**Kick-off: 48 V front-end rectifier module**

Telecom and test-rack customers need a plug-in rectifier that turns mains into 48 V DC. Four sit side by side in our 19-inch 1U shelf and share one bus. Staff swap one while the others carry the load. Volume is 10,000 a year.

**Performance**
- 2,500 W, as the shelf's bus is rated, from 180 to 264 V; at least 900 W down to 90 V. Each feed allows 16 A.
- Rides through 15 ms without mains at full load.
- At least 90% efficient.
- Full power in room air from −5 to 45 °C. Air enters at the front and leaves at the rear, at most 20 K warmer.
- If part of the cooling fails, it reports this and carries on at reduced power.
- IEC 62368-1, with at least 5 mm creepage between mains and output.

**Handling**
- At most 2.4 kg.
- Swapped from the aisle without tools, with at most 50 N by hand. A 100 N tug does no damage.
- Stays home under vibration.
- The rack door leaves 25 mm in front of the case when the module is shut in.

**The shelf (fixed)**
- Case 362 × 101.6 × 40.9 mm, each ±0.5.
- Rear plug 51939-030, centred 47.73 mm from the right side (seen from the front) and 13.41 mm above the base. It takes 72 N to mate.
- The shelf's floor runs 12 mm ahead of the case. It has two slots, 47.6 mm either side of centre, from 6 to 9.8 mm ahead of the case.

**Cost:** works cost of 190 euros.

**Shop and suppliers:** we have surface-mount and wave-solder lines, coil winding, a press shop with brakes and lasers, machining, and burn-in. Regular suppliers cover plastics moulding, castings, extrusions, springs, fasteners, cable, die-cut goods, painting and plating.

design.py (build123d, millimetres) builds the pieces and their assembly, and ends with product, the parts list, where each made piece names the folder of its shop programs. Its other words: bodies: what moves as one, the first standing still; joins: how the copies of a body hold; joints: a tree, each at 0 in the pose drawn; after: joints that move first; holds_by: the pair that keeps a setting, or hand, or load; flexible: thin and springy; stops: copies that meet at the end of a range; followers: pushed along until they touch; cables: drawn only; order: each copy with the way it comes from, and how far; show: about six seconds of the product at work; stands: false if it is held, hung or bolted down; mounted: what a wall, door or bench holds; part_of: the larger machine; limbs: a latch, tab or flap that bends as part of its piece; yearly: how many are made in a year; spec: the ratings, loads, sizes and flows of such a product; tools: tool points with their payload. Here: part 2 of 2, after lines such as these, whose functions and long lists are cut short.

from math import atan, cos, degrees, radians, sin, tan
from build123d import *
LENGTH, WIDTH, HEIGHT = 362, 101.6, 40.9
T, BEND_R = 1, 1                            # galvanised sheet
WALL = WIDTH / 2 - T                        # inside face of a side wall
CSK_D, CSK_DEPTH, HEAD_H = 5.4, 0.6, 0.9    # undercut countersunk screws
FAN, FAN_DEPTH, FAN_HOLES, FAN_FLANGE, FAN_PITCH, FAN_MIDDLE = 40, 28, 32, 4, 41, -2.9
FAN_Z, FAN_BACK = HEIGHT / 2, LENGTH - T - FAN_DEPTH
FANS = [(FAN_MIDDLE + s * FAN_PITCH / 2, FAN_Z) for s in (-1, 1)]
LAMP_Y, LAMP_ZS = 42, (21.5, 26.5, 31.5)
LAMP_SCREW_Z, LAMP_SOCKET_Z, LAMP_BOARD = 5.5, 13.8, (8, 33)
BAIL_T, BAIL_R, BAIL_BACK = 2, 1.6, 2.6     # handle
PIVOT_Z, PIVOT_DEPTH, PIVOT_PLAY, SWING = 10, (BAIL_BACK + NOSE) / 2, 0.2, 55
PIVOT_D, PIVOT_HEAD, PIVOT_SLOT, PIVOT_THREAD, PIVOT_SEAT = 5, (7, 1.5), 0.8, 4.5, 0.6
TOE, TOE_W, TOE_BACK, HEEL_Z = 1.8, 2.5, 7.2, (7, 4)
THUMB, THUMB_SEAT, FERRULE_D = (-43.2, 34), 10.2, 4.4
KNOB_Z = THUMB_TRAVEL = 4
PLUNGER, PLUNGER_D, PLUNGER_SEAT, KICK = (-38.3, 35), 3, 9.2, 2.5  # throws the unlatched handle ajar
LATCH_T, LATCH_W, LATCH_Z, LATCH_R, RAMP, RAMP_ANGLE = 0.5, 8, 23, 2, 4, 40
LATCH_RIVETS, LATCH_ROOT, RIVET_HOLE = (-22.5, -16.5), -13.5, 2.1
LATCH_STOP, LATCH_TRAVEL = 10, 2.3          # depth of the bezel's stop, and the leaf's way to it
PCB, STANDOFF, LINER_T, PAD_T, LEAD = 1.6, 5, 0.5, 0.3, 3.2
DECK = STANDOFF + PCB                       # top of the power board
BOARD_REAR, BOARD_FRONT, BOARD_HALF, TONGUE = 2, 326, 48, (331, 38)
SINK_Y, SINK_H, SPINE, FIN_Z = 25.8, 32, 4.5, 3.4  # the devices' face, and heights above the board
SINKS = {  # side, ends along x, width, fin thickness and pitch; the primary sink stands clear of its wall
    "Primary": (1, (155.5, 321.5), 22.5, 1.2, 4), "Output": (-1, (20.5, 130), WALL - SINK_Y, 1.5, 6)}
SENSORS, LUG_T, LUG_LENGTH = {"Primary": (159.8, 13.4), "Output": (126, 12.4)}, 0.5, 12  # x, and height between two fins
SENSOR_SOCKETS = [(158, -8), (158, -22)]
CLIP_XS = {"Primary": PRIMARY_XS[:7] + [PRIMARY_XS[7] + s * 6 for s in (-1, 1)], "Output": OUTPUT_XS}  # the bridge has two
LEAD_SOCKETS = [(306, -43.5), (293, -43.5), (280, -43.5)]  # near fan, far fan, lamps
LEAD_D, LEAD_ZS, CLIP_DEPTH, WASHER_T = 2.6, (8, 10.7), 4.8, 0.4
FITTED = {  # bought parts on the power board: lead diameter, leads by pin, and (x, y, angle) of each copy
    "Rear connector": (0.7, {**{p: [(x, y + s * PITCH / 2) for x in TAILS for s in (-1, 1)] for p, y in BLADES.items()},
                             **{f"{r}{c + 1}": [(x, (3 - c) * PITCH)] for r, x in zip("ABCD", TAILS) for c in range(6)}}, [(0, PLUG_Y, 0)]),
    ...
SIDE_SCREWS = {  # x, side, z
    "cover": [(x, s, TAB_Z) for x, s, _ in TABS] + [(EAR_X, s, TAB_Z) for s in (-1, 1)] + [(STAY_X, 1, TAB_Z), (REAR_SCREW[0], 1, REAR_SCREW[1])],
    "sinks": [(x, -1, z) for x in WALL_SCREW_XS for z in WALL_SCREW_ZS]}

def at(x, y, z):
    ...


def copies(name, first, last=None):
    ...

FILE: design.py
def fitted(*names):
    return [copy for name in names for copy in copies(name, 1, len(FITTED[name][2]))]


def made(name, material, finish):
    return {name: {"folder": name.lower().replace(" ", "_"), "material": material, "finish": finish}}


def bought(name, what, finish, material, grams, **more):
    return {name: {"bought": what, "finish": finish, "material": material, "grams": grams, **more}}


def thread(d, pitch, start, end, male=True):
    return [{"male": male, "d": d, "pitch": pitch, "from": [0, 0, start], "to": [0, 0, end]}]

FAN_NAME, CAPTIVE, FLAT_M3 = "fan 40 x 28 12 V 11 W 28 CFM 800 Pa, 4 wires", "captive panel screw M3, press-in, knurled knob", "undercut countersunk screw M3x5, cross recess, locking patch"
PLUNGER_NAME = "press-in spring plunger 3 x 9, travel 2.5, 3 to 6 N"
DEVICES = fitted("Switch MOSFET", "Boost diode", "Mains bridge", "Output diode", "ORing MOSFET")
CLIPPED = [name for name, xs in CLIP_XS.items() for _ in xs]
CLIPS = copies("Device clip", 1, len(CLIPPED))
STANDING = fitted("Rear connector", "Fuse", "Filter choke", "Boost choke", "Output choke", "Bulk capacitor", "Main transformer",
                  "Standby transformer", "Gate transformer", "Current transformer")
DONE_UP, LATCH_FREE = -THUMB_TRAVEL / 0.5 * 360, round(degrees(atan(LATCH_TRAVEL / (LATCH_STOP - LATCH_ROOT))), 1)
LAMPS = ["Red lamp-1", *copies("Green lamp", 1, 2)]
ABOVE, BELOW, AISLE, INSIDE, NEAR, FAR = [0, 0, 1], [0, 0, -1], [1, 0, 0], [-1, 0, 0], [0, -1, 0], [0, 1, 0]
put = lambda names, way, travel: {"put": names, "from": way, "travel": travel}
cover_screws = [put([f"Cover screw-{n + 1}" for n, (_, s, _) in enumerate(SIDE_SCREWS["cover"]) if s == way[1]], way, 10) for way in (NEAR, FAR)]
lead = lambda *points: {"d": LEAD_D, "finish": "black plastic", "through": [["case", at(*p), way] for p, way in points]}
across = lambda start, z: [((FAN_BACK - CLIP_DEPTH / 2, y, z), NEAR) for y in (start, -38)]
dropped = lambda x, y: [((x, y, DECK + 8), BELOW), ((x, y, DECK), BELOW)]
plugged = lambda n, z: [((x, -45, z), INSIDE) for x in (BOARD_FRONT - 2, LEAD_SOCKETS[n][0] + 6)] + dropped(*LEAD_SOCKETS[n])
sensed = lambda name, over: [((SENSORS[name][0], SINKS[name][0] * (SINK_Y - 2), DECK + SENSORS[name][1] + LUG_LENGTH), ABOVE), over]

product = {
    "name": "48 V 2500 W front-end rectifier module", "yearly": 10000,
    "pieces": {
        **made("Chassis", "galvanised steel DX51D", "zinc steel"),
        **made("Cover", "galvanised steel DX51D", "zinc steel"),
        **made("Fan plate", "galvanised steel DX51D", "zinc steel"),
        **made("Bezel", "zinc", "black paint"),  # its back is masked too, and lies bare on the earthed fan plate
        **made("Handle", "structural steel S460MC", "#6c7474 paint"),  # as strip; S355 would yield if one fork took the whole pull
        "Latch": {"folder": "latch", "material": "stainless spring steel 301", "finish": "stainless steel", "flexible": True},
        "Pivot screw": {"folder": "pivot_screw", "material": "cold-heading steel C10C", "finish": "zinc steel", "threads": thread(3, 0.5, -0.5, -PIVOT_THREAD)},  # set with thread lock
        **made("Primary heat sink", "aluminium 6063-T6", "aluminium"),
        **made("Output heat sink", "aluminium 6063-T6", "aluminium"),
        **made("Primary thermal pad", "silicone", "grey rubber"),  # ceramic-filled on glass cloth, 1.8 W/mK, 4 kV
        **made("Output thermal pad", "silicone", "grey rubber"),  # ceramic-filled on glass cloth, 1.8 W/mK, 4 kV
        **made("Floor liner", "PC V0", "black plastic"),
        **made("Cover liner", "PC V0", "black plastic"),
        **made("Rating label", "PET", "white plastic"),
        **made("Seal label", "PET", "white plastic"),
        **made("Handle label", "PET", "white plastic"),
        **made("Power board", "FR4", "green plastic"),
        **made("Control card", "FR4", "green plastic"),
        **made("PFC card", "FR4", "green plastic"),
        **made("Lamp board", "FR4", "green plastic"),
        "Standoff": {"bought": "STANDOFF M3x5"},
        "Board screw": {"bought": "ISO7045 M3x6"},
        "Earth screw": {"bought": "ISO7045 M3x6"},
        "Connector screw": {"bought": "ISO7045 M3x10"},
        "Sink screw": {"bought": "ISO7045 M3x6"},  # set with thread lock
        "Sensor screw": {"bought": "ISO7045 M3x6"},  # set with thread lock
        **bought("Bezel screw", FLAT_M3, "zinc steel", "steel", 0.3, threads=thread(3, 0.5, -HEAD_H, -5)),
        **bought("Cover screw", FLAT_M3, "zinc steel", "steel", 0.3, threads=thread(3, 0.5, -HEAD_H, -5)),
        **bought("Wall screw", FLAT_M3, "zinc steel", "steel", 0.3, threads=thread(3, 0.5, -HEAD_H, -5)),
        **bought("Fan screw", "countersunk thread-forming fan screw 4.2 x 12", "zinc steel", "steel", 1.2, threads=thread(4.2, -1.4, -HEAD_H, -12)),
        **bought("Earth washer", "toothed lock washer DIN 6798 A 3.2", "zinc steel", "steel", 0.05),
        **bought("Device clip", "heat sink spring clip for TO-247, 10 wide, 30 N", "zinc steel", "spring steel", 1.8, flexible=True),
        **bought("Heat sensor", "NTC thermistor 10k in an M3 ring lug, sleeved lead, reinforced", "zinc steel", "copper", 0.8),
        **bought("Plunger", PLUNGER_NAME, "stainless steel", "stainless steel", 0.3),
        **bought("Plunger pin", PLUNGER_NAME, "stainless steel", "stainless steel", 0.1),
        **bought("Lead clip", "push-in wire clip for a 3.5 hole", "black plastic", "PA6 V0", 0.2, flexible=True),
        **bought("Rivet", "countersunk rivet 2 x 3", "zinc steel", "steel", 0.1, set=True),
        **bought("Ferrule", CAPTIVE, "chrome", "steel", 0.5, threads=thread(3, 0.5, 2, 0, male=False)),
        **bought("Thumbscrew", CAPTIVE, "chrome", "steel", 1.2, threads=thread(3, 0.5, THUMB_TRAVEL - 0.5, 0.5 - BAIL_T)),
        **bought("Fan frame", FAN_NAME, "black plastic", "PBT-GF30 V0", 38),
        **bought("Fan rotor", FAN_NAME, "black plastic", "PBT-GF30 V0", 15),
        **bought("Red lamp", "LED 3 mm red on a 9 mm spacer", "red plastic", "epoxy", 0.3),
        **bought("Green lamp", "LED 3 mm green on a 9 mm spacer", "green plastic", "epoxy", 0.3),
        **bought("Rear connector", "blade connector 51939-030, 7 power and 24 signal contacts", "black plastic", "PBT-GF30 V0", 35),
        **bought("Fuse", "fuse 20 A 250 V 3AB, axial leads", "white plastic", "ceramic", 4),
        **bought("Filter choke", "common-mode choke 2 x 1 mH 16 A, 3 W", "copper", "copper", 35),
        **bought("Mains bridge", "bridge rectifier GBJ2506 600 V 25 A, 21 W", "black plastic", "epoxy", 7),
        **bought("Boost choke", "toroidal choke 90 uH 16 A, 8 W", "copper", "copper", 75),
        **bought("Switch MOSFET", "MOSFET 650 V 41 mOhm TO-247, 9 W", "black plastic", "epoxy", 6),
        **bought("Boost diode", "SiC diode 650 V 20 A TO-247, 12 W", "black plastic", "epoxy", 6),
        **bought("Bulk capacitor", "electrolytic capacitor 620 uF 450 V, 30 x 50, horizontal terminals", "#4a2a22 plastic", "aluminium", 55),
        **bought("Main transformer", "ferrite transformer 15 : 3 + 3 turns, 200 kHz, reinforced, 18 W loss", "#3a3a3c plastic", "ferrite", 170),
        **bought("Standby transformer", "flyback transformer EF25, 12 V 3 A and 14 V bias, reinforced", "#c9a227 plastic", "ferrite", 28),
        **bought("Gate transformer", "gate drive transformer 1:1:1, reinforced", "black plastic", "ferrite", 7),
        **bought("Current transformer", "current transformer 1:100 20 A, reinforced", "black plastic", "ferrite", 6),
        **bought("Output diode", "dual diode 400 V 2 x 30 A TO-247, 12 W", "black plastic", "epoxy", 6),
        **bought("ORing MOSFET", "MOSFET 100 V 2 mOhm TO-247, 2 W", "black plastic", "epoxy", 6),
        **bought("Output choke", "toroidal choke 4 uH 55 A, 7 W", "copper", "copper", 85),
        **bought("Control header", "right-angle pin header 2 x 20, 2.54", "black plastic", "PBT-GF30 V0", 4),
        **bought("PFC header", "right-angle pin header 2 x 5, 2.54", "black plastic", "PBT-GF30 V0", 1)},
    "bodies": {"case": ["Chassis-1"], "handle": ["Handle-1", "Ferrule-1", "Handle label-1"], "thumbscrew": ["Thumbscrew-1"], "plunger": ["Plunger pin-1"],
               "near rotor": ["Fan rotor-1"], "far rotor": ["Fan rotor-2"]},
    "joins": [["Standoff-1", "Fan plate-1", "press"], *[[s, "Chassis-1", "press"] for s in copies("Standoff", 2, 9)],  # self-clinching, drawn plain
              ["Ferrule-1", "Handle-1", "press"],  # its shank is knurled
              ["Plunger-1", "Bezel-1", "press"],
              *[[clip, f"{name} heat sink-1", "snap"] for clip, name in zip(CLIPS, CLIPPED)],
              *[[f"{name} thermal pad-1", f"{name} heat sink-1", "glue"] for name in SINKS],
              *[[r, "Latch-1", "stake"] for r in copies("Rivet", 1, 2)],
              *[[p, "Power board-1", "solder"] for p in fitted(*FITTED)], *[[p, "Lamp board-1", "solder"] for p in LAMPS],
              *[[p, "Power board-1", "glue"] for p in fitted("Bulk capacitor", "Filter choke", "Boost choke", "Output choke", "Main transformer")],  # beads of silicone
              *[[f"Lead clip-{n}", f"Fan frame-{n}", "snap"] for n in (1, 2)],
              ["Control header-1", "Control card-1", "solder"], ["PFC header-1", "PFC card-1", "solder"],
              ["Floor liner-1", "Chassis-1", "glue"], ["Cover liner-1", "Cover-1", "glue"],
              ["Rating label-1", "Cover-1", "glue"], ["Seal label-1", "Cover-1", "glue"], ["Handle label-1", "Handle-1", "glue"]],

    "limbs": [{"name": "latch", "of": "Latch-1", "box": [[-WALL, -LATCH_W, LATCH_ROOT], [-40, LATCH_W, 20]],
               "at": at(LENGTH + LATCH_ROOT, -WALL + T + LATCH_T / 2, LATCH_Z), "axis": ABOVE, "range": [0, LATCH_FREE]}],
    "joints": [
        {"name": "thumbscrew", "type": "screw", "on": "handle", "moves": "thumbscrew", "at": at(LENGTH, *THUMB), "axis": AISLE, "pitch": 0.5,
         "range": [DONE_UP, 0]},  # it runs out of its ferrule's thread into the bezel's, and so locks the closed handle
        {"name": "handle", "type": "hinge", "on": "case", "moves": "handle", "at": at(LENGTH + PIVOT_DEPTH, 0, PIVOT_Z), "axis": FAR, "range": [0, SWING],
         "after": {"latch": LATCH_FREE}, "holds_by": ["Latch-1", "Handle-1"]},
        {"name": "plunger", "type": "slide", "on": "case", "moves": "plunger", "at": at(LENGTH, *PLUNGER), "axis": AISLE, "range": [0, KICK]},
        *[{"name": f"{side} fan", "type": "hinge", "on": "case", "moves": f"{side} rotor", "at": at(LENGTH, *p), "axis": AISLE} for side, p in zip(("near", "far"), FANS)]],
    "followers": [{"joint": "plunger", "between": ["Plunger pin-1", "Handle-1"], "toward": 1}],
    "cables": [  # sleeved leads of the near fan, the far fan, the lamps and the two sensors, plugged in before the cover goes on; drawn without their plugs
        lead(((FAN_BACK, FANS[0][0] - FAN / 2 + 0.5, FAN_Z), INSIDE), *plugged(0, 19)),
        lead(((FAN_BACK, FANS[1][0], LEAD_ZS[0]), INSIDE), *across(10, LEAD_ZS[0]), *plugged(1, 22)),
        lead(((LENGTH - STANDOFF - PCB, LAMP_Y, LAMP_SOCKET_Z), INSIDE), ((FAN_BACK + 4, LAMP_Y, LAMP_SOCKET_Z), INSIDE), *across(34, LEAD_ZS[1]), *plugged(2, 25)),
        lead(*sensed("Primary", ((SENSOR_SOCKETS[0][0], 8, DECK + 30), NEAR)), *dropped(*SENSOR_SOCKETS[0])),
        lead(*sensed("Output", ((142, SENSOR_SOCKETS[1][1] - 2, DECK + 29), AISLE)), *dropped(*SENSOR_SOCKETS[1]))],
    "stops": [{"joint": "handle", "at": 0, "between": ["Handle-1", "Bezel-1"]}, {"joint": "handle", "at": SWING, "between": ["Handle-1", "Fan plate-1"]},
              {"joint": "latch", "at": LATCH_FREE, "between": ["latch", "Bezel-1"]}],
    "order": [
        *[{"group": f"{name} sink", "steps": [{"put": [f"{name} heat sink-1"]}, put([f"{name} thermal pad-1", f"Heat sensor-{n}"], way, 10), put([f"Sensor screw-{n}"], way, 10)]}
          for n, name, way in ((1, "Primary", NEAR), (2, "Output", FAR))],
        {"group": "control", "steps": [{"put": ["Control card-1"]}, put(["Control header-1"], NEAR, 10)]},
        {"group": "pfc", "steps": [{"put": ["PFC card-1"]}, put(["PFC header-1"], NEAR, 10)]},
        {"group": "board", "steps": [  # the sinks are screwed down and the devices clipped on before they are soldered
            {"put": ["Power board-1"]}, put(["@Primary sink"], ABOVE, 40), put(["@Output sink"], ABOVE, 40), put(["Earth washer-3"], BELOW, 10),
            put(["Earth screw-3"] + copies("Sink screw", 1, 4), BELOW, 10), put(DEVICES, ABOVE, 40), put(CLIPS, ABOVE, 25),
            put(STANDING, ABOVE, 40), put(["@control"], ABOVE, 40), put(["@pfc"], ABOVE, 40)]},
        {"group": "lamps", "steps": [{"put": ["Lamp board-1"]}, put(LAMPS, AISLE, 10)]},
        {"group": "bail", "steps": [{"put": ["Handle-1"]}, put(["Ferrule-1", "Thumbscrew-1"], AISLE, 15), put(["Handle label-1"], ABOVE, 5)]},
        *[{"group": f"fan {n}", "steps": [{"put": [f"Fan frame-{n}", f"Fan rotor-{n}"]}, put([f"Lead clip-{n}"], INSIDE, 10)]} for n in (1, 2)],
        {"group": "front", "steps": [
            {"put": ["Fan plate-1"]}, put(["Standoff-1"], AISLE, 10), put(["Latch-1"], AISLE, 30), put(copies("Rivet", 1, 2), NEAR, 6),
            put(["Bezel-1"], AISLE, 25), put(copies("Bezel screw", 1, 4), INSIDE, 30), put(["Plunger-1", "Plunger pin-1"], AISLE, 15),
            put(["@lamps"], INSIDE, 40), put(["Board screw-1"], INSIDE, 30),
            put(["@fan 1"], INSIDE, 30), put(["@fan 2"], INSIDE, 30), put(copies("Fan screw", 1, 4), AISLE, 25),
            put(["@bail"], AISLE, 25), put(["Pivot screw-1"], NEAR, 10), put(["Pivot screw-2"], FAR, 10)]},
        {"group": "lid", "steps": [{"put": ["Cover-1"]}, put(["Cover liner-1"], BELOW, 45)]},
        {"put": ["Chassis-1"]}, put(copies("Standoff", 2, 9), BELOW, 10), put(["Floor liner-1"], ABOVE, 45), put(["@board"], ABOVE, 45),
        put(copies("Wall screw", 1, 6), NEAR, 10), put(copies("Earth washer", 1, 2), ABOVE, 45),
        put(copies("Earth screw", 1, 2) + copies("Board screw", 2, 5) + copies("Connector screw", 1, 2), ABOVE, 45),
        put(["@front"], AISLE, 40), put(["@lid"], ABOVE, 45), *cover_screws, put(["Rating label-1", "Seal label-1"], ABOVE, 5)],
    "show": [{"move": {"latch": LATCH_FREE}, "seconds": 0.3}, {"move": {"handle": SWING}, "seconds": 1},
             {"move": {"handle": 0}, "seconds": 1}, {"move": {"latch": 0}, "seconds": 0.2}, {"move": {"thumbscrew": DONE_UP}, "seconds": 1},
             {"light": True, "seconds": 0.3}, {"move": {"near fan": 1800, "far fan": 1800}, "seconds": 2, "steady": True}],
    "stands": False, "mounted": ["Chassis-1"], "part_of": "19 inch 1U rectifier shelf",  # it slides in a bay, where the handle's toes hold it
    "spec": {"volts": 230, "watts": 2500,  # output, from 180 to 264 V; on lower mains the controller holds it to 1,000 W
             "grams": 2150, "ambient": 50, "celsius": [-10, 70], "size": [None, WIDTH, HEIGHT + TOE],  # derated above 50 C
             "loads": [{"joint": "handle", "newtons": 100}, {"on": "Handle-1", "newtons": 72, "way": AISLE}],  # a hand's full force; the connector's 31 contacts
             "mates": [["Fan frame-1", "fan 40"], ["Fan plate-1", "fan 40 seat"], ["Rear connector-1", "blade socket 51915-051"]],
             "swap": {"pull": AISLE, "grip": "Handle-1", "release": "latch", "tools": False, "undo": ["Thumbscrew-1"]},
             "air": {"in": AISLE, "watts": 217, "rise": 15}}}
